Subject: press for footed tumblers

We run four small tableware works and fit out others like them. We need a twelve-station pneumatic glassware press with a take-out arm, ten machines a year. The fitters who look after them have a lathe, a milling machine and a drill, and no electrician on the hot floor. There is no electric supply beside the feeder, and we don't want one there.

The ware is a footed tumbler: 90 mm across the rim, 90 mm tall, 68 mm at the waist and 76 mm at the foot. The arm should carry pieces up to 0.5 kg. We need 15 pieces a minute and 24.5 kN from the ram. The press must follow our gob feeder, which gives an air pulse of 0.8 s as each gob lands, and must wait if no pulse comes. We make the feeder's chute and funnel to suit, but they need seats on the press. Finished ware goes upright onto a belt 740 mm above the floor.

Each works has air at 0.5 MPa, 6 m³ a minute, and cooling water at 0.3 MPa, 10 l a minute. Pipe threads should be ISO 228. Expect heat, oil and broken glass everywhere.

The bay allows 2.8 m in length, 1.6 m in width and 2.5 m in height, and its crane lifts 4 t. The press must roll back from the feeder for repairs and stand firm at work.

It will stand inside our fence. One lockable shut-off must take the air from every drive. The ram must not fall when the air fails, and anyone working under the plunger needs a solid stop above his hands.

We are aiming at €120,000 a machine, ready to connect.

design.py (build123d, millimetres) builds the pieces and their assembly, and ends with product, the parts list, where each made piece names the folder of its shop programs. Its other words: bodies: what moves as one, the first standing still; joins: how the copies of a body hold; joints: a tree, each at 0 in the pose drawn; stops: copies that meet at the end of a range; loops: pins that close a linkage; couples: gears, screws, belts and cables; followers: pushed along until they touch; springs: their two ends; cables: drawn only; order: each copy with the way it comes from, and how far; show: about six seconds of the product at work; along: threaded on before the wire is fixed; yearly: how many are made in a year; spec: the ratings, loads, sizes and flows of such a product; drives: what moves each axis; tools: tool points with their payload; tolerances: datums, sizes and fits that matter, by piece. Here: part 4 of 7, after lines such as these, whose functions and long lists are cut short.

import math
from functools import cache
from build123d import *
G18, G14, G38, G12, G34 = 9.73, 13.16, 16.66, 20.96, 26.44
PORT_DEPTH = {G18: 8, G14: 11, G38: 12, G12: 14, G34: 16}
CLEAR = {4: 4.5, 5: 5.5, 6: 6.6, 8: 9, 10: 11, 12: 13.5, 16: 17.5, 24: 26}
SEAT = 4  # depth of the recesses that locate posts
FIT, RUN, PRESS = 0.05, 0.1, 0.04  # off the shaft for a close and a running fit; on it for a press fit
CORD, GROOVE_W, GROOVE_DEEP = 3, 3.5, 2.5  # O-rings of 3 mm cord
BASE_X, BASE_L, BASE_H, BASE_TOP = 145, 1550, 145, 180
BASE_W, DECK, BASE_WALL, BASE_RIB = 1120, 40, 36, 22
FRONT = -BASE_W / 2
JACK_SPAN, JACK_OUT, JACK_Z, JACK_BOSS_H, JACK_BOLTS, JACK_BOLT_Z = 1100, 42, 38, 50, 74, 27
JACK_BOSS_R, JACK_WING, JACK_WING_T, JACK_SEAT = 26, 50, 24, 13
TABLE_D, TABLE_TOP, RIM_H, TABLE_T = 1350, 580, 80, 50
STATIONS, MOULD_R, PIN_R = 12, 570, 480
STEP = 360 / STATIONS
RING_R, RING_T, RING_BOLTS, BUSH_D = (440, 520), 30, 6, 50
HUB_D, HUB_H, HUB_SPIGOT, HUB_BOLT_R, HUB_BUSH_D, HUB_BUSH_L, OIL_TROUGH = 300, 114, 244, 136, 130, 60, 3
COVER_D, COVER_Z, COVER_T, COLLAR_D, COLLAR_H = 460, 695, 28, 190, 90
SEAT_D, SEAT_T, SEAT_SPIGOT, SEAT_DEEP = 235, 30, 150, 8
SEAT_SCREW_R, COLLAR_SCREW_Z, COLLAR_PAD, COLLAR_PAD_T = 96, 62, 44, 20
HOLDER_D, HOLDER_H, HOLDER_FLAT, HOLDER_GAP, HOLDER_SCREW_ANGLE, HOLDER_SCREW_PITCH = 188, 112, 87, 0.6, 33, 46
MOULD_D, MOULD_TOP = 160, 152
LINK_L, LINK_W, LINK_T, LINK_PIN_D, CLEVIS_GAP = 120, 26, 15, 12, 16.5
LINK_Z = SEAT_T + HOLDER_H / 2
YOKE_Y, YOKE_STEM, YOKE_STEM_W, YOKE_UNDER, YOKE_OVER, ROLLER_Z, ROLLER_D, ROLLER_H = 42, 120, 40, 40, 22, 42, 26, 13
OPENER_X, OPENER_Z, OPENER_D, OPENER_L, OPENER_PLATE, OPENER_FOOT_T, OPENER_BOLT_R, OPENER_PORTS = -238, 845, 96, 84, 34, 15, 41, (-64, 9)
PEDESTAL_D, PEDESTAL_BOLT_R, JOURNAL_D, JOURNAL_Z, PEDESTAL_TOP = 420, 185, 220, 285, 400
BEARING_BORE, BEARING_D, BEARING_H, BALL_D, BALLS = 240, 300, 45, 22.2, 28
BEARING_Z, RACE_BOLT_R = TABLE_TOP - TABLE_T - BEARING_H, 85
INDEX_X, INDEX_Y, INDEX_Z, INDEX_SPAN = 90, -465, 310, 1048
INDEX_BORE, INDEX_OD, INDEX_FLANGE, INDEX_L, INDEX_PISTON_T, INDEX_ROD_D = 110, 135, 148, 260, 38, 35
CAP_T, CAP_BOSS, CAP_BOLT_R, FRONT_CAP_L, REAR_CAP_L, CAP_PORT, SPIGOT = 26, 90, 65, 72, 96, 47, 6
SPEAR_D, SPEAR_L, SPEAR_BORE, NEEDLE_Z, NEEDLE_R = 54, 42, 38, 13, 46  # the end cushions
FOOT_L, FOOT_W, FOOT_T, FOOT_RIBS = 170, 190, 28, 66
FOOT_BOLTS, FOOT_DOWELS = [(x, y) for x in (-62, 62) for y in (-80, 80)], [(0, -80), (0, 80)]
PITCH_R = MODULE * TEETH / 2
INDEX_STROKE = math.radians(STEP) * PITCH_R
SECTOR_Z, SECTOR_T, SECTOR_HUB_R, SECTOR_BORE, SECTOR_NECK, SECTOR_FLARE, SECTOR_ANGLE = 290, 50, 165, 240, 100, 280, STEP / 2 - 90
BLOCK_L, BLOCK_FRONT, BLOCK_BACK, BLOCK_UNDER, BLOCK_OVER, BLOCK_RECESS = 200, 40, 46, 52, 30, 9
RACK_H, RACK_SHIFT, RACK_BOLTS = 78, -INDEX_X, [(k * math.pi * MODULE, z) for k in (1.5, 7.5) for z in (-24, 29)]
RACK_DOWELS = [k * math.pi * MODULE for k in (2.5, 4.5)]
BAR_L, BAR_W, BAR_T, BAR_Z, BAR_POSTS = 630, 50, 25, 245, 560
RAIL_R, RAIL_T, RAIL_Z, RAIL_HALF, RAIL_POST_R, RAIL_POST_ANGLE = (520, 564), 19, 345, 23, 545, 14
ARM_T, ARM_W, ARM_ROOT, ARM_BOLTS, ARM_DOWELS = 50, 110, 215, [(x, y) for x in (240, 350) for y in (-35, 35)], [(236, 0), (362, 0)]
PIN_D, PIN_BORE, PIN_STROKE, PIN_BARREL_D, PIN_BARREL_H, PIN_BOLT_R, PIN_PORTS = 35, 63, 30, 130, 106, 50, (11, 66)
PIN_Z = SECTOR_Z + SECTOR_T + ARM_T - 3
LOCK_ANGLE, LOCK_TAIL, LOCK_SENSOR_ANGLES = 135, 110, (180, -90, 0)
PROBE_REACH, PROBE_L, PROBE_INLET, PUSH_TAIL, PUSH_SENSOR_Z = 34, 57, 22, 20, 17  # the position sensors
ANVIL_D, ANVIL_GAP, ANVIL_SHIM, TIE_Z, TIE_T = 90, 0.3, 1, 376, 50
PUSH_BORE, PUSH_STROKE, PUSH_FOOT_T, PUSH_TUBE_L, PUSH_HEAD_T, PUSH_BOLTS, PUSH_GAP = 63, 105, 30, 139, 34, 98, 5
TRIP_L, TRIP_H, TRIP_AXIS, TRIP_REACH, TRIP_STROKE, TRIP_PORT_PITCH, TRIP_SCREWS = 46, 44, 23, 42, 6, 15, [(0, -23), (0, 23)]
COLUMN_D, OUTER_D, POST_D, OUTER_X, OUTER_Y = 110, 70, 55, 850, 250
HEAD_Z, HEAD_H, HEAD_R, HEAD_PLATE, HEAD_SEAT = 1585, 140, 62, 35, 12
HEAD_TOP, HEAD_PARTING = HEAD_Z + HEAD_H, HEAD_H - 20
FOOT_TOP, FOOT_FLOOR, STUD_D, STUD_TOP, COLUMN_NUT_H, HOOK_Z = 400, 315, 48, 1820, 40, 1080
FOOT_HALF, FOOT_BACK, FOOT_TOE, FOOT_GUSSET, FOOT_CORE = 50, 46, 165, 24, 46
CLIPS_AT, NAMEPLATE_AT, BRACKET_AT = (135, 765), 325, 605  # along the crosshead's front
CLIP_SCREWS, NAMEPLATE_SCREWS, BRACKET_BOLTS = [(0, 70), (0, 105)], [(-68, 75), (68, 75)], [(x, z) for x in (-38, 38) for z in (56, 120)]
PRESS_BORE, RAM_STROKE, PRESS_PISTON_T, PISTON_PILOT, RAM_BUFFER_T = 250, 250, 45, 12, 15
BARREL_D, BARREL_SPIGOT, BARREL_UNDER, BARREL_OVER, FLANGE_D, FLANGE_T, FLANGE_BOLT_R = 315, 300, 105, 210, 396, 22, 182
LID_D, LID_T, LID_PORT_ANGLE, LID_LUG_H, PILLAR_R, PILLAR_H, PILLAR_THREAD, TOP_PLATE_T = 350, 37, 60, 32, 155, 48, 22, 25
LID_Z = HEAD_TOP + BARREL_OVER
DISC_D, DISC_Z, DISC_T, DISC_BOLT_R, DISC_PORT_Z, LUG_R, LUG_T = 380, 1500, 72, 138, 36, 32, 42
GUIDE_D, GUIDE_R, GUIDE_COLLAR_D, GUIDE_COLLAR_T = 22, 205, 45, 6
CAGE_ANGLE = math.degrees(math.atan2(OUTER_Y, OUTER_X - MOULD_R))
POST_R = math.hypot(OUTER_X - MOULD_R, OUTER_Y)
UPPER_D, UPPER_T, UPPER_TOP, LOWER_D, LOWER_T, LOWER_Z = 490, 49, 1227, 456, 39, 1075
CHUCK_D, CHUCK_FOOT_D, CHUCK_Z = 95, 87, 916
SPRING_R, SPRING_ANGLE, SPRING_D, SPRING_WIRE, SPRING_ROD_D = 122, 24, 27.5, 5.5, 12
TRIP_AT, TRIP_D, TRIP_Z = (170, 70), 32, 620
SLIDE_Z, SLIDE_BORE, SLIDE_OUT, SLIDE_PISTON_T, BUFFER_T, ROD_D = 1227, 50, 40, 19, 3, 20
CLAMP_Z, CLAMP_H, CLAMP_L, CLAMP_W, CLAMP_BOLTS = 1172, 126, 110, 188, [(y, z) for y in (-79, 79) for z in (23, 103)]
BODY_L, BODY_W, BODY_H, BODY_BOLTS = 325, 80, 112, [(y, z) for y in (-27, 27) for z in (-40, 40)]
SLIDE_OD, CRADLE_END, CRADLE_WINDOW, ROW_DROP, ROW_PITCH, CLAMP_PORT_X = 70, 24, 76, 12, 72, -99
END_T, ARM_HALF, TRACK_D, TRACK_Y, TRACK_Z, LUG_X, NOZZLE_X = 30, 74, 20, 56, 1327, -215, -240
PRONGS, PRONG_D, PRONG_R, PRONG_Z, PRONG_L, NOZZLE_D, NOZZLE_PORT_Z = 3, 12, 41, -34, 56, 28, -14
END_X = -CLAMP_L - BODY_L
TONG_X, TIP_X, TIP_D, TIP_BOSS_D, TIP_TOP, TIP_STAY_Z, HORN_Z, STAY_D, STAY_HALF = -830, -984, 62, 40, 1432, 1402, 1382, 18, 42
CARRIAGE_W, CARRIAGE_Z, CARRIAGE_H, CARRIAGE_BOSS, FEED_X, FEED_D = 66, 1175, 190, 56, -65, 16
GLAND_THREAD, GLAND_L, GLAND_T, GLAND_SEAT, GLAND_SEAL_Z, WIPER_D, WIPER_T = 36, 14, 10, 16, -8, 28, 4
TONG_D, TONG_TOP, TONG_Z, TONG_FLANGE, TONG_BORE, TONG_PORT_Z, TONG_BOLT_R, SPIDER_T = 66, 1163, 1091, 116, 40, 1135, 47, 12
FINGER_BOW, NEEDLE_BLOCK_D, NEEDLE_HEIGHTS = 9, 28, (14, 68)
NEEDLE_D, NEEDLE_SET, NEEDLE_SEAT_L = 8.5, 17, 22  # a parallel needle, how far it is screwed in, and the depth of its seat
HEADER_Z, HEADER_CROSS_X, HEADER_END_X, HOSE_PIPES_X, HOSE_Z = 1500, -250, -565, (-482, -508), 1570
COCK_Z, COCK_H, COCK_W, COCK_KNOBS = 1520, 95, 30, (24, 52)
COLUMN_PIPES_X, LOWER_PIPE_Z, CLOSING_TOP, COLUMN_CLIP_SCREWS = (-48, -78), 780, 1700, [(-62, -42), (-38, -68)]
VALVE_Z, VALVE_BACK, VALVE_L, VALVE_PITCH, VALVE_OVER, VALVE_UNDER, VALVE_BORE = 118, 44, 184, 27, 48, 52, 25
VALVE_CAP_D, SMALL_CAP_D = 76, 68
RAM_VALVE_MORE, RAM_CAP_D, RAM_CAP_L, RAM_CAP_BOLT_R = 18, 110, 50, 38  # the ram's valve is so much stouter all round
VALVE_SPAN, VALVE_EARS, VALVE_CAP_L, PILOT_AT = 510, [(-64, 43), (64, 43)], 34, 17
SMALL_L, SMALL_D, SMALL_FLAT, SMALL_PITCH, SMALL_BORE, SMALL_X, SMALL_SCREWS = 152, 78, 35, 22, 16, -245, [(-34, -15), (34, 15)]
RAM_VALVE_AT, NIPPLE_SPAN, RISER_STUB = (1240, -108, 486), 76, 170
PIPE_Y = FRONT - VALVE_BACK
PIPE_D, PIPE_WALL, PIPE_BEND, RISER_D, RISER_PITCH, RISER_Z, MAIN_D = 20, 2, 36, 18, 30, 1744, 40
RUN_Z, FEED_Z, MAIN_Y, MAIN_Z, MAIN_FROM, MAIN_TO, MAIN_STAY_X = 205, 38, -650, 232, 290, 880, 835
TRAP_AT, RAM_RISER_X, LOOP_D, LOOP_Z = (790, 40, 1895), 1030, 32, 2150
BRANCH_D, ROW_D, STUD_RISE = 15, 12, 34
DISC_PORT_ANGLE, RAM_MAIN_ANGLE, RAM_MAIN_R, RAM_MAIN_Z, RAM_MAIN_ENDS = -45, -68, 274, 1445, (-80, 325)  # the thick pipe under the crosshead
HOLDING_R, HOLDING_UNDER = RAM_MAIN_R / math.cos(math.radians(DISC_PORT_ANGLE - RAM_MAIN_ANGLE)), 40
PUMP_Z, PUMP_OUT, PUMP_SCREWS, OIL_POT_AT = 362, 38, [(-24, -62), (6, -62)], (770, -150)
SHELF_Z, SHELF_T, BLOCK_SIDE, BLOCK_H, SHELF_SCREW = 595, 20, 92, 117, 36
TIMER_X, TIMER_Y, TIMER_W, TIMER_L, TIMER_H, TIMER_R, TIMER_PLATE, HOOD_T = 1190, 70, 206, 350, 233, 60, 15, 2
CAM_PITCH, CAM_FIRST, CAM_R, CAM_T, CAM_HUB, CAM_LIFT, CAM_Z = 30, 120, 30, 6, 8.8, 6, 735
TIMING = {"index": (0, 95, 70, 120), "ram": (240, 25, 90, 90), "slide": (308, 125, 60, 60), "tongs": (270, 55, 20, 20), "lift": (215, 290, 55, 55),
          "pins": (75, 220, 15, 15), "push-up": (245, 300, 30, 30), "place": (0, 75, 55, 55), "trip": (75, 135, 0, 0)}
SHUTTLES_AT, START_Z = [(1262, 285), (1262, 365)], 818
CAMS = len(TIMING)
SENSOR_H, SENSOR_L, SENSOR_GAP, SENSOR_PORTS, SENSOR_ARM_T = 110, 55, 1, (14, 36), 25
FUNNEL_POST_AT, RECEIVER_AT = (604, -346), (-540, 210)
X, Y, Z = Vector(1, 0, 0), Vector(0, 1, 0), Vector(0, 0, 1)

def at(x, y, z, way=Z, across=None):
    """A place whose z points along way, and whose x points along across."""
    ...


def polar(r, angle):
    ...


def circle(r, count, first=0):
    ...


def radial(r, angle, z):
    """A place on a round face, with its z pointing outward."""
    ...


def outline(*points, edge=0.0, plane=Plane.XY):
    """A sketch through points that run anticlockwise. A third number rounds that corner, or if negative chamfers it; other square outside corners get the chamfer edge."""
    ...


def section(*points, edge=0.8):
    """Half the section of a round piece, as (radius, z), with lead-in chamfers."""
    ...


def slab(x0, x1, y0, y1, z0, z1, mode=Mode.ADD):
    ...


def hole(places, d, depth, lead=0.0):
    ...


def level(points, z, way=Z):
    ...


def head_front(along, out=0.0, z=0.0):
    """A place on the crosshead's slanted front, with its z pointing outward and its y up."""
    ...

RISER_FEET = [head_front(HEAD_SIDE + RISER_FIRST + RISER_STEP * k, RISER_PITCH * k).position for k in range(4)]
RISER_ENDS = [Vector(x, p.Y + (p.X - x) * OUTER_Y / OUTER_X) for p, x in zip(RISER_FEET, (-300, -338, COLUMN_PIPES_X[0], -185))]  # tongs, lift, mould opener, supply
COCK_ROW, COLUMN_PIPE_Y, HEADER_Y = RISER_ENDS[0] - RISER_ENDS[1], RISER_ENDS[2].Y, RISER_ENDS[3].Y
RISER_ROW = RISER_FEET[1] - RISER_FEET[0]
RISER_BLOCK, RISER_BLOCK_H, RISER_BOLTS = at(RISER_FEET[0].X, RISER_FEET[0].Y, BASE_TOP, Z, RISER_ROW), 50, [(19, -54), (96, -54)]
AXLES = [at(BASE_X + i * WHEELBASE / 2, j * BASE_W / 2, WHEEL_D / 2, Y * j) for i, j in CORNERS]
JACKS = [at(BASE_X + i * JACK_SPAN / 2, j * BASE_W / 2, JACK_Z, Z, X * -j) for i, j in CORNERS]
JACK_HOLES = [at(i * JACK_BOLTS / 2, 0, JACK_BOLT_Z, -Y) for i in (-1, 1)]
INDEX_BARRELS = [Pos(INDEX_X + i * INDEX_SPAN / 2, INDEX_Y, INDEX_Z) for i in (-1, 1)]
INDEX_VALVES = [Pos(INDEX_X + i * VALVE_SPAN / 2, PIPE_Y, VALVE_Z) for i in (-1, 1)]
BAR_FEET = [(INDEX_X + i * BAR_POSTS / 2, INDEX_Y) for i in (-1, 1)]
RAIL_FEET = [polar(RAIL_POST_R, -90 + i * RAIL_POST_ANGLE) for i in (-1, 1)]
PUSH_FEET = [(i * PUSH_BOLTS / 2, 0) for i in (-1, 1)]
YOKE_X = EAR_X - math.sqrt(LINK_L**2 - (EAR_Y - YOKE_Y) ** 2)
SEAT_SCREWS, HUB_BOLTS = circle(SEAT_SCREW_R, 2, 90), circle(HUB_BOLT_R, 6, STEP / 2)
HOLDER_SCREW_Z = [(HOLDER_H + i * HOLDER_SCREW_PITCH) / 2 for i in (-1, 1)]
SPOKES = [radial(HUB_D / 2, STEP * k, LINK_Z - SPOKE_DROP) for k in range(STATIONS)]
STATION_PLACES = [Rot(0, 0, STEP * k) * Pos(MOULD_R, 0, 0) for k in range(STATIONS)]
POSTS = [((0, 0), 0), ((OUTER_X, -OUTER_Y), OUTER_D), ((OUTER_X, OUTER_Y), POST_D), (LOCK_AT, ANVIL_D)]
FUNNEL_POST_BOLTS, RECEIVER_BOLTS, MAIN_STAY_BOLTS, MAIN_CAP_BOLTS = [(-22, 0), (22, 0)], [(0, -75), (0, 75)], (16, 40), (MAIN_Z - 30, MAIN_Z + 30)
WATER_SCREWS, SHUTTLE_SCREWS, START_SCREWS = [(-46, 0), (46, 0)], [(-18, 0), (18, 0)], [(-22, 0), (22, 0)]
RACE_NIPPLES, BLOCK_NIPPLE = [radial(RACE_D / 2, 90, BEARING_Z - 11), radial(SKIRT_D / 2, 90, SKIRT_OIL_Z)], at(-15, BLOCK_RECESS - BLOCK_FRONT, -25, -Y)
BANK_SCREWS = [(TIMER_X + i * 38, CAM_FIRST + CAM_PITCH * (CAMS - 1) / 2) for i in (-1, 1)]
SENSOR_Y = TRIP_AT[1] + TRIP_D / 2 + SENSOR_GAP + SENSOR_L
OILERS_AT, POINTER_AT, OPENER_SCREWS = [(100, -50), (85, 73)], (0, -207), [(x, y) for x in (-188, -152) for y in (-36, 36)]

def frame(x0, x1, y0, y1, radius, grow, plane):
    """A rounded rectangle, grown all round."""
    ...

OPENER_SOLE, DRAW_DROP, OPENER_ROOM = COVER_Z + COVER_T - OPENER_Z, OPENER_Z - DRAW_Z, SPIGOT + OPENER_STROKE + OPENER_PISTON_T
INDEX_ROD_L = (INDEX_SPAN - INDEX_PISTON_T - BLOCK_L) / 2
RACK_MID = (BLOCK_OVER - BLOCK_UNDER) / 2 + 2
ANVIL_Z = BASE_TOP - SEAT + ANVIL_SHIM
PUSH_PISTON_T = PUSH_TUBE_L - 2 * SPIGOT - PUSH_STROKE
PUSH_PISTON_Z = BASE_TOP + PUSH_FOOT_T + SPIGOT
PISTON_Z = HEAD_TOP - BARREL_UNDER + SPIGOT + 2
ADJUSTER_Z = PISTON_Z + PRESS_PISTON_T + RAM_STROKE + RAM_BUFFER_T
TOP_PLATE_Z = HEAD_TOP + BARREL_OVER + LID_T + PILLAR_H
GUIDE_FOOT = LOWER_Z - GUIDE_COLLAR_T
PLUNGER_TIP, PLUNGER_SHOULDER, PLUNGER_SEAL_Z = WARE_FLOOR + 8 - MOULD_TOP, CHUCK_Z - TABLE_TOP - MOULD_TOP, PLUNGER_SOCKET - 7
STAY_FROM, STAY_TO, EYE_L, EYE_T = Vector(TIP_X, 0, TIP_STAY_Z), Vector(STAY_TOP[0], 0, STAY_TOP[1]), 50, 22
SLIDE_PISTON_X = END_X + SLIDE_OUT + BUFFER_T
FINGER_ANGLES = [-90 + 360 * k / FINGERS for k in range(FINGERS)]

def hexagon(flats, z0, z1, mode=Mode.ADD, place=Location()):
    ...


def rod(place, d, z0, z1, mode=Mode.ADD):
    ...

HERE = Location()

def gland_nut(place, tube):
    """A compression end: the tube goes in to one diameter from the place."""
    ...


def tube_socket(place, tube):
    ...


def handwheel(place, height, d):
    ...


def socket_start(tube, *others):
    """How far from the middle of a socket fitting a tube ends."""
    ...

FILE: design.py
G114, REGULATOR_L, NIPPLES = 41.91, 120, [(105, 8, 20), (75, 8, 12), (50, 8, 10), (25, 8, 10)]


def make_regulator():
    """Filter, regulator and lubricator; along x from the air main's end, with four hose nipples at the back. The second gives dry air, from ahead of the lubricator."""
    along = at(0, 0, 0, X)
    with BuildPart() as unit:
        gland_nut(at(MAIN_D, 0, 0, -X), MAIN_D)
        rod(along, 72, 2, REGULATOR_L)
        with Locations((55, 0, 0)):
            add(Solid.revolve(section((0, 0), (30, 0), (30, 96), (42, 104), (42, 128), (36, 176, 26), (0, 180), edge=0).face(), 360, Axis.Z))
        for x, z, d in NIPPLES:
            rod(at(x, 0, z, Y), d + 6, 0, 50)
        rod(along, MAIN_D, -0.65 * MAIN_D, 0, Mode.SUBTRACT)
        rod(along, 30, 0, REGULATOR_L, Mode.SUBTRACT)
        rod(along, G114, REGULATOR_L - 20, REGULATOR_L, Mode.SUBTRACT)
    return unit.part


def make_inlet_valve():
    """A lockable soft-start and dump valve with its hose coupling. Shutting it, or venting its pilot by a stop button or the fence's gate, takes the air from every drive."""
    with BuildPart() as valve:
        revolve(section((14, -18), (G114 / 2, -18), (G114 / 2, 0), (26, 0), (26, 22), (33, 30), (33, 58), (24, 66), (24, 165), (28, 170), (28, 200), (18, 222), (14, 222), edge=0), Axis.Z)
        hexagon(54, 2, 18)
        hexagon(52, 66, 80)
        rod(at(0, 0, 44, X), 16, 20, 48)
        slab(48, 53, -9, 9, 34, 150)
        rod(at(0, 0, 110, X), 12, 20, 38)  # the pilot's nipple
        rod(HERE, 28, -18, 222, Mode.SUBTRACT)
    return valve.part


def make_holding_valve():
    """Keeps the air under the piston, and so the ram up, until the press line opens it; z points away from the head disc, x up."""
    reach = HOLDING_R - DISC_D / 2
    upright = at(0, 0, reach, X)
    with BuildPart() as valve:
        rod(HERE, G34, -15, 0)
        hexagon(34, 0, 12)
        rod(HERE, 30, 0, reach)
        hexagon(44, reach - 56, reach - 34)
        rod(upright, 56, -HOLDING_UNDER, 18)
        rod(upright, 36, 18, 32)
        rod(upright, 70, 32, 44)
        rod(at(0, 0, reach, -Y), 12, 0, 42)
        handwheel(at(0, 0, reach, Y), 66, 30)  # the hand bleed
        rod(HERE, 16, -15, reach, Mode.SUBTRACT)
        rod(upright, 18, -HOLDING_UNDER, 10, Mode.SUBTRACT)
        rod(upright, G34, -HOLDING_UNDER, PORT_DEPTH[G34] - HOLDING_UNDER, Mode.SUBTRACT)
    return valve.part


def make_dirt_trap():
    """A tee with a stop cock in its branch, and a dirt leg that stands on the crosshead."""
    branch = at(0, 0, 0, X)
    with BuildPart() as trap:
        rod(HERE, 36, HEAD_TOP - TRAP_Z, 0)
        hexagon(42, -42, -24)
        Sphere(25)
        gland_nut(HERE, LOOP_D)
        rod(branch, 32, 0, 100)
        with Locations((64, 0, 0)):
            Sphere(22)
        rod(Pos(64, 0, 0), 16, 0, 78)
        tube_socket(HERE, LOOP_D)
        rod(branch, 14, 0, 100, Mode.SUBTRACT)
        rod(branch, G12, 86, 100, Mode.SUBTRACT)
    return trap.part


def make_press_regulator():
    """Sets the pressing force; x = 0 at its middle, and the tapping below is on its inlet side."""
    along, reach = at(0, 0, 0, X), REDUCING_X - TRAP_X - 100
    with BuildPart() as valve:
        rod(along, G12, -reach - 13, -reach)
        rod(along, 32, -reach, REDUCING_INLET)
        revolve(section((0, -75), (12, -75), (12, -46), (28, -28), (28, 48, 22), (0, 52), edge=0), Axis.Z)
        rod(along, 12, -reach - 13, REDUCING_INLET, Mode.SUBTRACT)
        rod(along, G12, REDUCING_INLET - PORT_DEPTH[G12], REDUCING_INLET, Mode.SUBTRACT)
    return valve.part


def make_line_filter():
    """An angle filter: its stud points to -z, and the tube comes in from x."""
    reach = RAM_RISER_X - REDUCING_X - REDUCING_INLET
    arm = at(FILTER_DROP, 0, reach, X)
    with BuildPart() as unit:
        revolve(section((0, -13), (G12 / 2, -13), (G12 / 2, 0), (17, 0), (17, 4), (34, 8, 3), (34, 30, 3), (28, 34), (26, reach + 20, 12), (0, reach + 20), edge=0), Axis.Z)
        gland_nut(arm, PIPE_D)
        rod(HERE, 13, -13, reach + 8, Mode.SUBTRACT)
        rod(arm, 12, -FILTER_DROP, 0, Mode.SUBTRACT)
        tube_socket(arm, PIPE_D)
    return unit.part


def make_needle():
    r = (NEEDLE_D - 0.03) / 2
    with BuildPart() as needle:
        revolve(section((0, -NEEDLE_SET), (r, -NEEDLE_SET, -0.5), (r, -7), (G18 / 2, -7), (G18 / 2, 0), (4.5, 0), (4.5, 26), (15, 27, 2), (15, 35, 3), (0, 35), edge=0), Axis.Z)
        hexagon(14, 0, 12)
    return needle.part


HEX_NIPPLE_L = -FEED_X - (TONG_D + NEEDLE_BLOCK_D) / 2


def make_hex_nipple():
    with BuildPart() as nipple:
        rod(HERE, G18, -7, HEX_NIPPLE_L + 7)
        hexagon(14, 0, HEX_NIPPLE_L)
        rod(HERE, 5, -7, HEX_NIPPLE_L + 7, Mode.SUBTRACT)
    return nipple.part


def make_ball_knob():
    """z = 0 on the rod's end."""
    with BuildPart() as knob:
        Sphere(16)
        slab(-16, 16, -16, 16, -16, -13, Mode.SUBTRACT)
        rod(HERE, 6, -13, 0, Mode.SUBTRACT)
    return knob.part


def make_link_pin(length):
    with BuildPart() as pin:
        revolve(section((0, -length), ((LINK_PIN_D - RUN) / 2, -length, -1), ((LINK_PIN_D - RUN) / 2, 0), (10, 0), (10, 4, -1), (0, 4), edge=0), Axis.Z)
    return pin.part


def make_yoke_roller():
    with BuildPart() as roller:
        revolve(section((0, -21), (5, -21), (5, 0), (8, 0), (8, 1), (ROLLER_D / 2, 1, -0.5), (ROLLER_D / 2, ROLLER_H, -0.5), (0, ROLLER_H), edge=0), Axis.Z)
        hexagon(5, ROLLER_H - 5, ROLLER_H, Mode.SUBTRACT)
    return roller.part


def make_gauge():
    with BuildPart() as gauge:
        rod(HERE, G14, -18, 0)
        hexagon(17, 0, 8)
        revolve(section((0, 8), (40, 8, 3), (40, 36), (37, 36), (37, 34), (0, 34), edge=0), Axis.Z)
    return gauge.part


GAUGE_ELBOW_RISE, LINE_OILER_H = 24, 80


def make_gauge_elbow():
    """Screws onto the gauge's stud, behind the post."""
    arm = at(0, 0, GAUGE_ELBOW_RISE, X)
    with BuildPart() as elbow:
        hexagon(19, 0, 14)
        rod(HERE, 14, 0, GAUGE_ELBOW_RISE + 7)
        gland_nut(arm, LINE_D)
        rod(HERE, G14, 0, 12, Mode.SUBTRACT)
        rod(HERE, 4, 0, GAUGE_ELBOW_RISE + 1, Mode.SUBTRACT)
        tube_socket(arm, LINE_D)
    return elbow.part


def make_line_oiler():
    with BuildPart() as oiler:
        revolve(section((0, -7), (G18 / 2, -7), (G18 / 2, 0), (7, 0), (7, 40), (13, 46), (13, LINE_OILER_H - 4, 5), (0, LINE_OILER_H + 2), edge=0), Axis.Z)
        hexagon(27, 52, 64)
        gland_nut(Pos(0, 0, LINE_OILER_H), SUPPLY_D)
        rod(HERE, 5, -7, LINE_OILER_H, Mode.SUBTRACT)
        tube_socket(Pos(0, 0, LINE_OILER_H), SUPPLY_D)
    return oiler.part


def make_oiler():
    with BuildPart() as oiler:
        revolve(section((0, -7), (G18 / 2, -7), (G18 / 2, 0), (9, 0), (9, 8), (6, 8), (6, 80), (15, 86), (15, 116), (4, 120), (4, 130), (0, 130), edge=0), Axis.Z)
        rod(at(0, 0, 124, X), 7, -8, 56)
    return oiler.part


TRIP_NIPPLE_Z, PUMP_X, OIL_POT_H = TRIP_H + 12, OIL_POT_AT[0] - OUTER_X + 20, 88


def make_trip_valve():
    """z = 0 on its plate; the plunger points to x, and the middle nipple is the inlet."""
    nose = at(0, 0, TRIP_AXIS, X)
    with BuildPart() as valve:
        extrude(frame(-TRIP_L / 2, TRIP_L / 2, -16, 16, 6, 0, Plane.XY), TRIP_H)
        extrude(frame(-10, 10, -30, 30, 6, 0, Plane.XY), 6)
        rod(nose, 20, -TRIP_L / 2 - 6, TRIP_L / 2 + 10)
        for k in (-1, 0, 1):
            rod(Pos(k * TRIP_PORT_PITCH, 0, 0), 12, TRIP_H, TRIP_NIPPLE_Z)
        rod(nose, 12.1, TRIP_REACH - PLUNGER_L - 2, TRIP_L, Mode.SUBTRACT)
        hole(level(TRIP_SCREWS, 6), CLEAR[5], 6)
    return valve.part


def make_oil_pump():
    """y = 0 on the column foot. Air goes in at the end, oil in on top and out below; the rod shows the stroke."""
    along = at(0, PUMP_OUT, 0, X)
    with BuildPart() as pump:
        slab(-36, 18, 0, 8, -74, 20)
        slab(-30, 10, 0, PUMP_OUT, -14, 14)
        rod(along, 56, -88, -50)
        rod(along, 44, -50, 14)
        rod(along, 12, -135, 30)
        rod(Pos(PUMP_X, PUMP_OUT, 0), 10, -40, 40)
        hole([at(x, 8, z, Y) for x, z in PUMP_SCREWS], CLEAR[6], 8)
    return pump.part


def make_oil_pot():
    """Hangs by its lid; z points down."""
    with BuildPart() as pot:
        revolve(section((0, -16), (6, -16), (6, 0), (14, 0), (14, 6), (52, 6, 3), (52, 26, 3), (30, 30), (30, OIL_POT_H - 12, 5), (5, OIL_POT_H - 12), (5, OIL_POT_H), (0, OIL_POT_H), edge=0), Axis.Z)
    return pot.part


RECEIVER_Z = 155


def make_receiver():
    with BuildPart() as tank:
        revolve(outline((-190, RECEIVER_Z), (170, RECEIVER_Z), (170, RECEIVER_Z + 48, 38), (-190, RECEIVER_Z + 48, 38), plane=Plane.XZ), Axis((0, 0, RECEIVER_Z), X))
        slab(-25, 25, -95, 95, 0, 8)
        slab(-25, 25, -30, 30, 8, RECEIVER_Z - 30)
        rod(at(160, 0, RECEIVER_Z, X), 18, 0, 30)
        rod(Pos(-80, 0, 0), 26, RECEIVER_Z, RECEIVER_Z + 80)
        rod(at(100, 0, RECEIVER_Z, -Y), 14, 0, 72)
        hole(level(RECEIVER_BOLTS, 8), CLEAR[10], 8)
    return tank.part


def make_ram_sensor():
    """Its valve shuts and vents the line while steel stands within 3 mm of its face."""
    with BuildPart() as sensor:
        rod(HERE, 12, -16, 0)
        hexagon(22, 0, 7)
        rod(HERE, 22, 0, SENSOR_L)
        for z in SENSOR_PORTS:
            rod(at(0, 0, z, X), 12, 0, 22)
    return sensor.part

def make_position_sensor():
    """Its valve opens only while steel stands within 3 mm of its tip, and else vents the line; air goes in at x and leaves at the end."""
    with BuildPart() as sensor:
        rod(HERE, 12, -PROBE_REACH, 0)
        hexagon(22, 0, 7)
        rod(HERE, 22, 0, PROBE_L - 12)
        rod(HERE, 12, 0, PROBE_L)
        rod(at(0, 0, PROBE_INLET, X), 12, 0, 22)
    return sensor.part


SHUTTLE_PITCH, SHUTTLE_H, START_PORTS, START_REACH, WATER_PITCH, WATER_H = 22, 36, (12, 32), 45, 36, 75


def make_shuttle_valve():
    """Either end nipple feeds the middle one."""
    with BuildPart() as valve:
        slab(-12, 12, -32, 32, 0, 22)
        slab(-24, 24, -8, 8, 0, 5)
        for k in (-1, 0, 1):
            rod(Pos(0, k * SHUTTLE_PITCH, 0), 12, 0, SHUTTLE_H)
        hole(level(SHUTTLE_SCREWS, 5), CLEAR[5], 5)
    return valve.part


def make_start_valve():
    """Run passes the trip's air to the motor, and jog the supply's, which also holds the knob at run: it falls back to stop when the air goes."""
    with BuildPart() as valve:
        slab(-30, 30, -16, 16, 0, 44)
        rod(HERE, 12, 0, 58)
        rod(HERE, 28, 58, 68)
        for z, way in ((START_PORTS[0], X), (START_PORTS[1], X), (START_PORTS[1], -X)):
            rod(at(0, 0, z, way), 12, 0, START_REACH)
        hole(level(START_SCREWS, 44), CLEAR[5], 44)
    return valve.part


def make_water_valve():
    """Sets the plunger's water and shows its return; the works' hoses go on at the back."""
    with BuildPart() as valve:
        slab(-35, 35, -20, 20, 0, 50)
        slab(-55, 55, -12, 12, 0, 8)
        for side in (-1, 1):
            rod(Pos(side * WATER_PITCH / 2, 0, 0), 18, 0, WATER_H)
            rod(at(side * WATER_PITCH / 2, 0, 25, Y), 16, 0, 50)
        handwheel(at(-WATER_PITCH / 2, 0, 25, -Y), 60, 36)
        hole(level(WATER_SCREWS, 8), CLEAR[8], 8)
    return valve.part


BANK_H, BANK_NIPPLE, PLUNGER_L = 56, 12, 45


def make_valve_bank():
    """Nine 5/2 plunger valves that switch at half stroke; z = 0 on the shelf, y = 0 at the first."""
    length = CAM_PITCH * (CAMS - 1)
    with BuildPart() as bank:
        slab(-30, 30, -16, length + 16, 0, BANK_H)
        slab(-50, 50, length / 2 - 14, length / 2 + 14, 0, 8)
        for k in range(CAMS):
            hole([(0, CAM_PITCH * k, BANK_H)], 12.1, 36)
            for side in (-1, 1):
                rod(Pos(side * BANK_NIPPLE, CAM_PITCH * k, 0), 12, -SHELF_T - 4, 0)
        for y in (-11, length + 11):
            rod(Pos(0, y, 0), 9, -SHELF_T - 4, 0)
        hole([(x - TIMER_X, length / 2, 8) for x, _ in BANK_SCREWS], CLEAR[8], 8)
    return bank.part


def make_valve_plunger():
    with BuildPart() as plunger:
        rod(HERE, 12, -PLUNGER_L, 0)
    return plunger.part


def make_air_motor():
    with BuildPart() as motor:
        revolve(section((0, 40), (6, 40), (6, -6), (12.45, -6), (12.45, 0), (56, 0), (56, 10), (34, 10), (34, 70), (29, 74), (29, 150, 4), (0, 150), edge=0), Axis.Z)
        rod(HERE, 14, 150, 165)
        hole([(i * 45, 0, 10) for i in (-1, 1)], CLEAR[6], 10)
    return motor.part


def make_motor_shaft():
    """With a flat for the set screw."""
    with BuildPart() as shaft:
        rod(HERE, 11.9, -TIMER_PLATE, 39.9)
        rod(HERE, 9.98, -TIMER_PLATE - 20, -TIMER_PLATE)
        slab(4, 6, -5, 5, -TIMER_PLATE - 20, -TIMER_PLATE - 3, Mode.SUBTRACT)
    return shaft.part


# ---------------------------------------------------------------- where the copies stand
# Most places have their z pointing the way that the piece comes from.


def on(places, *spots):
    return [place * spot for place in places for spot in spots]


def up(*heights):
    return [Pos(0, 0, z) for z in heights]


SIDES = (-1, 1)
RAM_AXIS, TONG_AXIS, PUSH_AXIS, TABLE_FACE = Pos(MOULD_R, 0, 0), Pos(TONG_X, 0, 0), Pos(-MOULD_R, 0, 0), Pos(0, 0, TABLE_TOP)
CAGE = RAM_AXIS * Rot(0, 0, CAGE_ANGLE)
SECTOR = Rot(0, 0, SECTOR_ANGLE)
BLOCK = Pos(INDEX_X + INDEX_STROKE / 2, INDEX_Y, INDEX_Z)
BLOCK_ENDS = [BLOCK * at(i * BLOCK_L / 2, 0, 0, X * i) for i in SIDES]
FRONT_CAPS = [barrel * at(-i * INDEX_L / 2, 0, 0, X * -i, -Y) for barrel, i in zip(INDEX_BARRELS, SIDES)]
REAR_CAPS = [barrel * at(i * INDEX_L / 2, 0, 0, X * i, -Y) for barrel, i in zip(INDEX_BARRELS, SIDES)]
CAP_PORTS = [at(cap.position.X + i * (CAP_PORT - 5), INDEX_Y - CAP_BOSS / 2 + 3, INDEX_Z, -Y) for cap, i in zip(FRONT_CAPS + REAR_CAPS, (1, -1, -1, 1))]
THROTTLE_RISE, STOP_REACH = CAP_PORTS[0].position.Y - PIPE_Y, (INDEX_L - INDEX_PISTON_T - INDEX_STROKE) / 2
PIN_BARRELS = [SECTOR * Pos(PIN_R, 0, PIN_Z), Rot(0, 0, LOCK_ANGLE) * Pos(PIN_R, 0, PIN_Z)]
PINS = [PIN_BARRELS[0], PIN_BARRELS[1] * Pos(0, 0, PIN_STROKE)]
PIN_PORT_PLACES = [at(-(PIN_BARREL_D - RUN) / 2, 0, z, -X, -Y) for z in PIN_PORTS]
PUSH_HEAD_Z = BASE_TOP + PUSH_FOOT_T + PUSH_TUBE_L
STATION_FACES = on([TABLE_FACE], *STATION_PLACES)
SPRING_PLACES = on([RAM_AXIS], *level(circle(SPRING_R, 4, SPRING_ANGLE), 0))
GUIDE_PLACES = on([CAGE], *level(circle(GUIDE_R, 3), 0))
PILLAR_PLACES = on([RAM_AXIS], *level(circle(PILLAR_R, 6, 30), LID_Z + LID_T))
HEAD = Pos(0, 0, HEAD_Z)
END_PLATE = at(END_X, 0, SLIDE_Z, -X, -Y)
GLANDS = [PUSH_AXIS * Pos(0, 0, PUSH_HEAD_Z + PUSH_HEAD_T), END_PLATE * Pos(0, 0, END_T), at(TONG_X, 0, CARRIAGE_Z, -Z), at(OPENER_X + OPENER_PLATE, 0, OPENER_Z, X)]
LUGS = [at(LUG_X, j * BODY_W / 2, SLIDE_Z, Z, X * -j) for j in SIDES]
STAY_WAY = (STAY_TO - STAY_FROM).normalized()
STAY_Y = [j * (STAY_HALF + EYE_T / 2) for j in SIDES]
FINGER_PLANES = [TONG_AXIS * Rot(0, 0, angle) for angle in FINGER_ANGLES]
VALVES = INDEX_VALVES + [Pos(*RAM_VALVE_AT)]
VALVE_CAPS = on(VALVES, *[at(i * VALVE_L / 2, 0, 0, X * i, -Y) for i in SIDES])
SPOOL_SHIFTS = (-VALVE_PITCH, -VALVE_PITCH, VALVE_PITCH)
SPOOLS = [valve * at(-shift / 2, 0, 0, X) for valve, shift in zip(VALVES, SPOOL_SHIFTS)]
SMALL_VALVE = at(SMALL_X, 0, CLAMP_Z + BODY_H + SMALL_FLAT, X, Z)
SMALL_CAPS = on([SMALL_VALVE], *[at(0, 0, i * SMALL_L / 2, Z * i, X) for i in SIDES])
SMALL_SPOOL = SMALL_VALVE * Pos(0, 0, -SMALL_PITCH / 2)
ELBOW_RISE, LINE_D, SUPPLY_D = 16, 8, 12
SHELF_TOP, TIMER_BACK = SHELF_Z + SHELF_T, TIMER_Y + TIMER_L
CAM_PHASES = [(back, start - 180) for start, back, *_ in TIMING.values()]  # each eccentric holds its plunger down for the half turn after its phase
CAM_PLACES = [at(TIMER_X, CAM_FIRST + CAM_PITCH * k, CAM_Z, Y * i, (polar(1, phase)[0], 0, polar(1, phase)[1])) for k, pair in enumerate(CAM_PHASES) for i, phase in zip(SIDES, pair)]
CAM_RISES = [min(polar(CAM_LIFT / 2, phase)[1] for phase in pair) for pair in CAM_PHASES]
CAM_PEAKS = [polar(CAM_LIFT / 2, (back - start) % 360 / 2)[1] for start, back, *_ in TIMING.values()]
CAMSHAFT, MOTOR = at(TIMER_X, TIMER_Y + TIMER_PLATE + 0.5, CAM_Z, Y), at(TIMER_X, TIMER_BACK, CAM_Z, Y)
HOOD = at(TIMER_X, TIMER_BACK, SHELF_TOP, -Y)
FUNNEL_POST, RAM_SENSOR = at(*FUNNEL_POST_AT, BASE_TOP, -Y), at(MOULD_R + TRIP_AT[0], SENSOR_Y, SHELF_TOP + SENSOR_H, -Y)
SLIDE_PISTON = at(SLIDE_PISTON_X, 0, SLIDE_Z, X)
DECK_UNDER = BASE_TOP - DECK
LOCK_SENSORS = [PIN_BARRELS[1] * radial((ANVIL_D - RUN) / 2, angle, PIN_STROKE - LOCK_TAIL) * Rot(0, 0, turn) for angle, turn in zip(LOCK_SENSOR_ANGLES, (90, 180, 180))]
SHUTTLES, START_VALVE, MAIN_STAY = level(SHUTTLES_AT, SHELF_Z, -Z), at(TIMER_X, TIMER_BACK, START_Z, Y), at(MAIN_STAY_X, FRONT, 0, -X, -Y)
RISER_INLETS = on([RISER_BLOCK], *[at(k * RISER_ROW.length, 28, 18, Y) for k in range(4)])
RISERS = ("Tong riser", "Lift riser", "Opener riser", "Supply riser")
HOLDERS = on(STATION_FACES, Pos(0, 0, SEAT_T), at(0, 0, SEAT_T + HOLDER_H, -Z))
YOKES, SPOKE_PLACES = on(STATION_FACES, Pos(YOKE_X, 0, LINK_Z)), on([TABLE_FACE], *SPOKES)
HALVES = (1, -1)
OPENER, OPENER_PISTON = at(OPENER_X, 0, OPENER_Z, -X, -Y), at(OPENER_X - OPENER_ROOM, 0, OPENER_Z, X)
BAND = SECTOR * Pos(0, 0, SECTOR_Z)
COCK = at(*((RISER_ENDS[0] + RISER_ENDS[1]) / 2 + Z * COCK_Z), Z, COCK_ROW)
NOZZLE, NEEDLE_BLOCK, PUMP = Pos(NOZZLE_X, 0, CLAMP_Z), TONG_AXIS * Pos(FEED_X, 0, TONG_PORT_Z), Pos(OUTER_X, FOOT_BACK - OUTER_Y, PUMP_Z)
SMALL_TAIL_L = 90
SMALL_TAILS = on([SMALL_SPOOL], *[at(0, 0, i * ((SMALL_L - SMALL_PITCH) / 2 - 18), Z * i) for i in SIDES])


def pilot(valve, side, way, cap_d=VALVE_CAP_D):
    """On a valve cap's port, with the fitting's x pointing along way."""
    return valve * at(side * (VALVE_L / 2 + PILOT_AT), -cap_d / 2, 0, -Y, way)


def high(point, z):
    return Vector(*tuple(point)[:2], z)


# ---------------------------------------------------------------- pipe runs
# A tube ends one diameter from the middle of its fitting.

PORT_TOP, REDUCING_X, REDUCING_INLET, FILTER_DROP = VALVE_Z + VALVE_OVER, 930, 34, 16
(RAM_X, RAM_Y, RAM_Z), (TRAP_X, TRAP_Y, TRAP_Z) = RAM_VALVE_AT, TRAP_AT
LOOP_FOOT = Vector(MOULD_R, 0, LID_Z + 17.5) + Vector(polar(LID_D / 2 + 36, LID_PORT_ANGLE))
RAM_MAIN_WAY, RAM_TEE = Vector(polar(1, RAM_MAIN_ANGLE + 90)), Vector(MOULD_R, 0, RAM_MAIN_Z) + Vector(polar(HOLDING_R, DISC_PORT_ANGLE))
DIRT_LEG_END, RAM_MAIN_END = (Vector(MOULD_R, 0, RAM_MAIN_Z) + Vector(polar(RAM_MAIN_R, RAM_MAIN_ANGLE)) + RAM_MAIN_WAY * along for along in RAM_MAIN_ENDS)
ROW_PORTS = [Vector(x, -BODY_W / 2, SLIDE_Z - ROW_DROP) for x in (END_X - 8, CLAMP_PORT_X)]
PILOT_PORTS = [place.position for place in on(SMALL_CAPS, radial(SMALL_CAP_D / 2, 0, PILOT_AT))]
PILOT_TOPS = [Vector(-160, 55, 1622), Vector(-130, -62, 1591)]
OPENER_INLETS, OPENER_RISE = [Vector(OPENER_X + x, COLUMN_PIPE_Y, OPENER_Z) for x in OPENER_PORTS], -COLUMN_PIPE_Y - OPENER_D / 2
ROUTES = {"Feed pipe": [(INDEX_X, PIPE_Y, 150), (INDEX_X, PIPE_Y, MAIN_Z), (INDEX_X + 85, MAIN_Y, MAIN_Z), (MAIN_FROM - 50, MAIN_Y, MAIN_Z)],
          "Air main": [(MAIN_FROM, MAIN_Y, MAIN_Z), (MAIN_TO, MAIN_Y, MAIN_Z)],
          "Nozzle prong": [(5, 0, PRONG_Z), (PRONG_R, 0, PRONG_Z), (PRONG_R, 0, PRONG_Z - PRONG_L)]}
TUBES = {"Feed pipe": PIPE_D, "Air main": MAIN_D, "Nozzle prong": PRONG_D}
PIPING, RUNS = {}, {}


def lay(run, d, start, *legs):
    """A run of tube from start, which is a fitting's copy and its middle. A leg is a pipe's name, the corners of its bends, the next fitting's middle and its name.

    A fitting without a number is placed here, with z back along the run and x along the next leg, or along a way given after its name.
    """
    def placed(piece, place):
        PIPING.setdefault(piece, []).append(place)
        return f"{piece}-{len(PIPING[piece])}"

    legs = [leg if isinstance(leg[-1], Vector) else (*leg, None) for leg in legs]
    RUNS[run], here = [(start[0], None)], Vector(start[1])
    for (name, *corners, middle, fitting, across), after in zip(legs, [*legs[1:], None]):
        path = [here, *map(Vector, corners), Vector(middle)]
        first, last, here = (path[1] - path[0]).normalized(), (path[-1] - path[-2]).normalized(), path[-1]
        route = [path[0] + first * d, *path[1:-1], here - last * d]
        ROUTES[name], TUBES[name] = route if corners else [(0, 0, 0), (0, 0, round((route[1] - route[0]).length, 2))], d
        RUNS[run].append((placed(name, Pos(*route[0]) if corners else at(*route[0], first)), first))
        if after and (Vector(after[1]) - here).get_angle(last) > 1:
            across = Vector(after[1]) - here
        RUNS[run].append((fitting if fitting[-1].isdigit() else placed(fitting, at(*here, -last, across)), last))


def index_runs():
    """Along the base's front."""
    front = lambda x, z: (x, PIPE_Y, z)
    for k, i, side in zip((1, 2), SIDES, ("Left", "Right")):
        valve, barrel, cap = INDEX_VALVES[k - 1].position.X, INDEX_BARRELS[k - 1].position.X, i * (INDEX_L / 2 + CAP_PORT - 5)
        outer, inner = valve + i * VALVE_PITCH, valve - i * VALVE_PITCH
        lay(f"rear {k}", PIPE_D, (f"Outlet elbow-{k}", front(outer, RUN_Z)), ("Nipple", front(outer + i * NIPPLE_SPAN, RUN_Z), "Union"), ("Rear pipe", front(barrel + cap, RUN_Z), "Elbow"),
            ("Rear stub", front(barrel + cap, INDEX_Z), f"Rear throttle-{k}"))
        lay(f"front {k}", PIPE_D, (f"Port fitting-{k}", front(inner, PORT_TOP)), ("Front pipe", front(inner, INDEX_Z), "Elbow"), ("Front stub", front(barrel - cap, INDEX_Z), f"{side} throttle-1"))
    left, right = (valve.position.X for valve in INDEX_VALVES)
    lay("cross", PIPE_D, ("Supply tee-1", front(left, FEED_Z)), ("Cross pipe", front(INDEX_X - NIPPLE_SPAN, FEED_Z), "Union"), ("Nipple", front(INDEX_X, FEED_Z), "Feed tee-1"),
        ("Nipple", front(INDEX_X + NIPPLE_SPAN, FEED_Z), "Union"), ("Cross pipe", front(right, FEED_Z), "Supply elbow-1"))
    lay("drain", PIPE_D, ("Supply tee-1", front(left, FEED_Z)), ("Rear stub", front(left - INDEX_Z + RUN_Z, FEED_Z), "Drain cock", -Y))


def ram_runs():
    """From the ram's valve, through a loop of elbows and a throttle, to each side of the piston."""
    lay("ram main", MAIN_D, ("Ram tee-1", RAM_TEE), ("Ram main", RAM_MAIN_END, "Main elbow", -Z))
    lay("dirt leg", MAIN_D, ("Ram tee-1", RAM_TEE), ("Dirt leg", DIRT_LEG_END, "Pipe cap"))
    for k, i, run in zip((3, 4), SIDES, ("return", "press")):
        foot, out, rise = Vector(RAM_X + i * VALVE_PITCH, RAM_Y, RAM_Z + RAM_VALVE_MORE + RUN_Z - VALVE_Z), Y * -NIPPLE_SPAN, Z * NIPPLE_SPAN
        x, _, z = foot + rise * 2
        last = {"return": ("Return pipe", (x, 25, z), high(RAM_MAIN_END, z), RAM_MAIN_END + Z * (PIPE_D - socket_start(PIPE_D, MAIN_D)), "Main elbow-1"),
                "press": ("Press pipe", (x, TRAP_Y, z), (RAM_RISER_X, TRAP_Y, z), (RAM_RISER_X, TRAP_Y, TRAP_Z - FILTER_DROP), "Line filter-1")}[run]
        lay(run, PIPE_D, (f"Outlet elbow-{k}", foot), ("Nipple", foot + out, "Elbow"), ("Nipple", foot + out + rise, "Union"), ("Nipple", foot + out + rise * 2, "Elbow"), ("Nipple", foot + rise * 2, "Line throttle", Z), last)
    lay("loop", LOOP_D, ("Dirt trap-1", TRAP_AT), ("Loop pipe", high(TRAP_AT, LOOP_Z), "Loop elbow"), ("Loop span", high(LOOP_FOOT, LOOP_Z), "Loop elbow"), ("Loop drop", LOOP_FOOT, "Lid elbow-1"))


def arm_runs():
    """On the take-out arm, down the centre column to the mould opener, and the four risers that feed them."""
    header = lambda x: (x, HEADER_Y, HEADER_Z)
    lay("header", RISER_D, ("Header tee-1", header(HEADER_END_X)), ("Header pipe", header(HEADER_CROSS_X), "Header cross", Y), ("Header stub", header(RISER_ENDS[3].X), "Riser elbow", Z))
    for k, (port_at, way) in enumerate(zip(ROW_PORTS, (X, -X)), 1):
        start = port_at - Y * STUD_RISE
        lay(f"row {k}", ROW_D, (f"Stud elbow-{k}", start), ("Row nipple", start + way * ROW_PITCH, "Row throttle", -Y), ("Row nipple", start + way * 2 * ROW_PITCH, "Row elbow", Z))
    for k, (name, end, x) in enumerate(zip(("Tong pipe", "Lift pipe"), RISER_ENDS, HOSE_PIPES_X), 3):
        lay(name, ROW_D, (f"Stud elbow-{k}", high(end, COCK_Z - STUD_RISE)), (name, (x, end.Y, COCK_Z - STUD_RISE), (x, end.Y, HOSE_Z), "Hose union"))
    for k, (name, port_at, top, way) in enumerate(zip(("Inward pipe", "Outward pipe"), PILOT_PORTS, PILOT_TOPS, (-Y, X)), 1):
        lay(name, BRANCH_D, (f"Pilot elbow-{k}", port_at + Z * STUD_RISE), (name, high(top, port_at.Z + STUD_RISE), top, "Branch elbow", way))
    (opening, closing), low, level_with = COLUMN_PIPES_X, lambda x: (x, COLUMN_PIPE_Y, LOWER_PIPE_Z), lambda x: (x, COLUMN_PIPE_Y, OPENER_Z)
    lay("opening", BRANCH_D, ("Opening throttle-1", OPENER_INLETS[0]), ("Opening bend", high(OPENER_INLETS[0], LOWER_PIPE_Z), low(-175), "Stop cock", -Z),
        ("Opening pipe", low(opening), high(RISER_ENDS[2], RISER_Z), "Column elbow", RISER_FEET[2] - RISER_ENDS[2]))
    lay("closing", BRANCH_D, ("Closing throttle-1", OPENER_INLETS[1]), ("Closing stub", level_with(-145), "Stop cock", Z), ("Closing pipe", level_with(closing), (closing, COLUMN_PIPE_Y, CLOSING_TOP), "Branch elbow", X + Y))
    ends = [(high(RISER_ENDS[k], COCK_Z + COCK_H), f"Riser fitting-{k + 5}") for k in (0, 1)] + [("Column elbow-1",), (high(RISER_ENDS[3], HEADER_Z), "Riser elbow-1")]
    for k, (name, foot, top, end) in enumerate(zip(RISERS, RISER_FEET, RISER_ENDS, ends), 1):
        z = BASE_TOP + RISER_BLOCK_H
        lay(name, RISER_D, (f"Riser fitting-{k}", high(foot, z)), ("Riser stub", high(foot, z + RISER_STUB), "Riser union"), ("Riser pipe", high(foot, RISER_Z - RISER_STUB), "Riser union"),
            ("Riser stub", high(foot, RISER_Z), "Riser elbow"), (name, high(top, RISER_Z), *end))


index_runs()
ram_runs()
arm_runs()


PLACES = {
    "Base": up(BASE_TOP),
    "Wheel": on(AXLES, *up(0.5)),
    "Axle": AXLES,
    "Jack lug": JACKS,
    "Jack lug bolt": on(on(JACKS, *JACK_HOLES), *up(JACK_SEAT)),
    "Jack nut": on(JACKS, Pos(0, -JACK_OUT, JACK_BOSS_H)),
    "Jack screw": on(JACKS, Pos(0, -JACK_OUT, 104)),
    "Pedestal": up(BASE_TOP),
    "Pedestal bolt": level(circle(PEDESTAL_BOLT_R, 6), BASE_TOP + 28),
    "Centre column": up(BASE_TOP - SEAT),
    "Column foot": level([(OUTER_X, -OUTER_Y)], BASE_TOP),
    "Outer column": level([(OUTER_X, -OUTER_Y)], FOOT_FLOOR),
    "Guide post": level([(OUTER_X, OUTER_Y)], BASE_TOP - SEAT),
    "Anvil shim": level([(MOULD_R, 0)], BASE_TOP - SEAT),
    "Anvil": level([(MOULD_R, 0)], ANVIL_Z),
    "Lock stand": on(PIN_BARRELS[1:], *up(BASE_TOP - SEAT - PIN_Z)),
    "Post bolt": level([spot for spot, d in POSTS if d != OUTER_D], DECK_UNDER, -Z),
    "Foot bolt": level([(OUTER_X, -OUTER_Y)], DECK_UNDER, -Z),
    "Anvil tie": on([CAGE], *up(TIE_Z)),
    "Tie set screw": [CAGE * at(POST_R, -(POST_D - RUN) / 2 - 25, TIE_Z + TIE_T / 2, -Y)],
    "Sector bush": up(SECTOR_Z),
    "Sector": on([SECTOR], *up(SECTOR_Z)),
    "Pin arm": on([SECTOR], *up(SECTOR_Z + SECTOR_T)),
    "Arm screw": on([SECTOR], *level(ARM_BOLTS, SECTOR_Z + SECTOR_T + ARM_T)),
    "Arm dowel": on([SECTOR], *level(ARM_DOWELS, SECTOR_Z + SECTOR_T - 20)),
    "Race plate": up(PEDESTAL_TOP),
    "Race screw": level(circle(RACE_BOLT_R, 4), BEARING_Z - 15),
    "Grease nipple": [RACE_NIPPLES[1], BLOCK * BLOCK_NIPPLE],
    "Bearing housing washer": up(BEARING_Z),
    "Bearing balls": up(BEARING_Z + BEARING_H / 2),
    "Bearing shaft washer": [at(0, 0, BEARING_Z + BEARING_H, -Z)],
    "Table": [TABLE_FACE],
    "Hub": [TABLE_FACE],
    "Hub screw": level(HUB_BOLTS, TABLE_TOP + HUB_H - 16),
    "Hub bush": [Pos(0, 0, TABLE_TOP + HUB_H - OIL_TROUGH - HUB_BUSH_L), at(0, 0, TABLE_TOP - TABLE_T - 12 + HUB_BUSH_L, -Z)],
    "Index ring": up(TABLE_TOP - RIM_H),
    "Index bush": [Rot(0, 0, STEP * (k + 0.5)) * Pos(PIN_R, 0, TABLE_TOP - RIM_H) for k in range(STATIONS)],
    "Ring screw": level(circle(PIN_R, RING_BOLTS), TABLE_TOP - RIM_H, -Z),
    "Ring dowel": level(circle(PIN_R, 2, 90), TABLE_TOP - TABLE_T + 20, -Z),
    "Mould seat": STATION_FACES,
    "Mould": on(STATION_FACES, HERE, Rot(0, 0, 180)),
    "Mould holder": HOLDERS,
    "Holder screw": on(HOLDERS, *[radial(HOLDER_D / 2 - 0.48, HOLDER_SCREW_ANGLE, z) for z in HOLDER_SCREW_Z]),
    "Mould bottom": STATION_FACES,
    "Hub cover": up(COVER_Z),
    "Cover set screw": [radial((COLUMN_D - RUN) / 2 + 40, 30, COVER_Z + COLLAR_SCREW_Z)],
    "Pointer": level([POINTER_AT], COVER_Z + COVER_T),
    "Pointer screw": level([POINTER_AT], COVER_Z + COVER_T + 13),
    "Oiler": level(OILERS_AT, COVER_Z + COVER_T),
    "Hose eye": [radial((COLUMN_D - RUN) / 2, 0, HOOK_Z)],
    "Index block": [BLOCK],
    "Rack": [Pos(BLOCK.position.X + RACK_SHIFT, -PITCH_R, INDEX_Z + RACK_MID)],
    "Rack screw": [BLOCK * at(RACK_SHIFT + x, -BLOCK_FRONT, RACK_MID + z, -Y) for x, z in RACK_BOLTS],
    "Rack dowel": [BLOCK * at(RACK_SHIFT + x, BLOCK_BACK - 17.5, RACK_MID, Y) for x in RACK_DOWELS],
    "Index rod": BLOCK_ENDS,
    "Index piston": on(BLOCK_ENDS, *up(INDEX_ROD_L)),
    "Index piston seal": on(BLOCK_ENDS, *up(INDEX_ROD_L + INDEX_PISTON_T / 2)),
    "Index barrel": INDEX_BARRELS,
    "Front cap": FRONT_CAPS,
    "Rear cap": REAR_CAPS,
    "Index rod seal": on(FRONT_CAPS, *up(FRONT_CAP_L - 8)),
    "Index cap seal": on(FRONT_CAPS + REAR_CAPS, *up(-GROOVE_W / 2)),
    "Cushion seal": FRONT_CAPS + REAR_CAPS,
    "Cushion needle": on(FRONT_CAPS + REAR_CAPS, radial(INDEX_FLANGE / 2, 0, NEEDLE_Z)),

    "Index cap screw": on(FRONT_CAPS + REAR_CAPS, *level(circle(CAP_BOLT_R, 4, 45), CAP_T)),
    "Stop nut": on(REAR_CAPS, *up(REAR_CAP_L)),
    "Stop screw": on(REAR_CAPS, *up(130 - STOP_REACH)),
    "Index foot screw": on(INDEX_BARRELS, *level(FOOT_BOLTS, BASE_TOP - INDEX_Z + FOOT_T - 2)),
    "Foot dowel": on(INDEX_BARRELS, *level(FOOT_DOWELS, BASE_TOP - INDEX_Z - 20)),
    "Bar post": level(BAR_FEET, BASE_TOP),
    "Slide bar": level([(INDEX_X, INDEX_Y)], BAR_Z),
    "Bar screw": level(BAR_FEET, BAR_Z + BAR_T - 2 * RUN),
    "Rail post": level(RAIL_FEET, BASE_TOP),
    "Curved rail": [Rot(0, 0, -90) * Pos(0, 0, RAIL_Z)],
    "Rail screw": level(RAIL_FEET, RAIL_Z + RAIL_T - 0.3),
    "Pin barrel": PIN_BARRELS,
    "Index pin": PINS,
    "Pin piston seal": on(PINS, *up(21)),
    "Pin rod seal": on(PIN_BARRELS, *up(PIN_BARREL_H - 10)),
    "Pin base seal": on(PIN_BARRELS, *up(GROOVE_DEEP / 2)),
    "Pin barrel screw": on(PIN_BARRELS, *level(circle(PIN_BOLT_R, 4, 45), PIN_BARREL_H - 12)),
    "Flag nut": on(PINS[1:], at(0, 0, 0, -Z)),
    "Flag screw": on(PINS[1:], at(0, 0, -LOCK_TAIL, -Z)),
    "Position sensor": [*LOCK_SENSORS, PUSH_AXIS * at(0, -42, BASE_TOP + PUSH_SENSOR_Z, -Y)],
    "Push-up foot": on([PUSH_AXIS], *up(BASE_TOP)),
    "Push-up barrel": on([PUSH_AXIS], *up(BASE_TOP + PUSH_FOOT_T)),
    "Push-up pillar": on([PUSH_AXIS], *level(PUSH_FEET, BASE_TOP + PUSH_FOOT_T)),
    "Push-up head": on([PUSH_AXIS], *up(PUSH_HEAD_Z)),
    "Push-up screw": on([PUSH_AXIS], *level(PUSH_FEET, PUSH_HEAD_Z + PUSH_HEAD_T)),
    "Push-up piston": on([PUSH_AXIS], *up(PUSH_PISTON_Z)),
    "Push-up rod": on([PUSH_AXIS], *up(PUSH_PISTON_Z + PUSH_PISTON_T)),
    "Push-up piston seal": on([PUSH_AXIS], *up(PUSH_PISTON_Z + PUSH_PISTON_T / 2)),
    "Push-up end seal": on([PUSH_AXIS], *up(BASE_TOP + PUSH_FOOT_T + GROOVE_W / 2, PUSH_HEAD_Z - GROOVE_W / 2)),
    "Gland": GLANDS,
    "Gland seal": on(GLANDS, *up(GLAND_SEAL_Z)),
    "Gland wiper": on(GLANDS, *up(GLAND_T - WIPER_T)),
    "Crosshead": [HEAD],
    "Column stud": up(HEAD_Z + HEAD_SEAT),
    "Column nut": up(HEAD_TOP),
    "Crosshead bolt": level([(OUTER_X, j * OUTER_Y) for j in SIDES], HEAD_TOP),
    "Nameplate": [HEAD * head_front(NAMEPLATE_AT, 0, NAMEPLATE_SCREWS[0][1])],
    "Nameplate screw": [HEAD * head_front(NAMEPLATE_AT + x, 1.5, z) for x, z in NAMEPLATE_SCREWS],
    "Chute bracket": [HEAD * head_front(BRACKET_AT)],
    "Bracket bolt": [HEAD * head_front(BRACKET_AT + x, 12, z) for x, z in BRACKET_BOLTS],
    "Pipe clip": [HEAD * head_front(along + 7.5) * Rot(0, -90, 0) for along in CLIPS_AT],
    "Clip screw": [HEAD * head_front(along, 14, z) for along in CLIPS_AT for _, z in CLIP_SCREWS],
    "Press barrel": on([RAM_AXIS], *up(HEAD_TOP)),
    "Flange screw": on([RAM_AXIS], *level(circle(FLANGE_BOLT_R, 6), HEAD_TOP + FLANGE_T)),
    "Barrel seal": [RAM_AXIS * Pos(0, 0, LID_Z - GROOVE_W / 2), RAM_AXIS * at(0, 0, HEAD_TOP - BARREL_UNDER + GROOVE_W / 2, -Z)],
    "Cylinder lid": on([RAM_AXIS], *up(LID_Z)),
    "Pillar": PILLAR_PLACES,
    "Top plate": on([RAM_AXIS], *up(TOP_PLATE_Z)),
    "Top plate screw": on(PILLAR_PLACES, *up(PILLAR_H + TOP_PLATE_T)),
    "Ring nut": on([RAM_AXIS], *up(TOP_PLATE_Z + TOP_PLATE_T)),
    "Adjuster": on([RAM_AXIS], *up(ADJUSTER_Z)),
    "Ram buffer": [at(MOULD_R, 0, ADJUSTER_Z, -Z)],
    "Adjuster seal": on([RAM_AXIS], *up(LID_Z + 12)),
    "Head disc": on([RAM_AXIS], *up(DISC_Z)),
    "Disc screw": on([RAM_AXIS], *level(circle(DISC_BOLT_R, 6, 30), DISC_Z, -Z)),
    "Ram bush": on([RAM_AXIS], *up(DISC_Z)),
    "Ram seal": on([RAM_AXIS], *up(DISC_Z + 12, DISC_Z + 88)),
    "Ram": on([RAM_AXIS], *up(UPPER_TOP)),
    "Press piston": on([RAM_AXIS], *up(PISTON_Z)),
    "Press piston seal": on([RAM_AXIS], *up(PISTON_Z + PRESS_PISTON_T / 2)),
    "Guide rod": on(GUIDE_PLACES, *up(GUIDE_FOOT)),
    "Guide top nut": on(GUIDE_PLACES, *up(DISC_Z + LUG_T)),
    "Guide buffer": on(GUIDE_PLACES, at(0, 0, LOWER_Z, -Z)),
    "Guide washer": on(GUIDE_PLACES, at(0, 0, GUIDE_FOOT, -Z)),
    "Guide stop nut": on(GUIDE_PLACES, at(0, 0, GUIDE_FOOT - GUIDE_COLLAR_T, -Z)),
    "Upper plate": on([CAGE], *up(UPPER_TOP - UPPER_T)),
    "Guide bush": on(GUIDE_PLACES, *up(UPPER_TOP - 30)),
    "Post bush": level([(OUTER_X, OUTER_Y)], UPPER_TOP - 40),
    "Ram nut": on([RAM_AXIS], *up(LOWER_Z + LOWER_T)),
    "Lower plate": on([CAGE], *up(LOWER_Z)),
    "Trip rod": [RAM_AXIS * at(*TRIP_AT, LOWER_Z, -Z)],
    "Plunger holder": on([RAM_AXIS], *up(CHUCK_Z)),
    "Plunger": on([RAM_AXIS], *up(TABLE_TOP + MOULD_TOP)),
    "Plunger seal": on([RAM_AXIS], *up(CHUCK_Z + PLUNGER_SEAL_Z)),
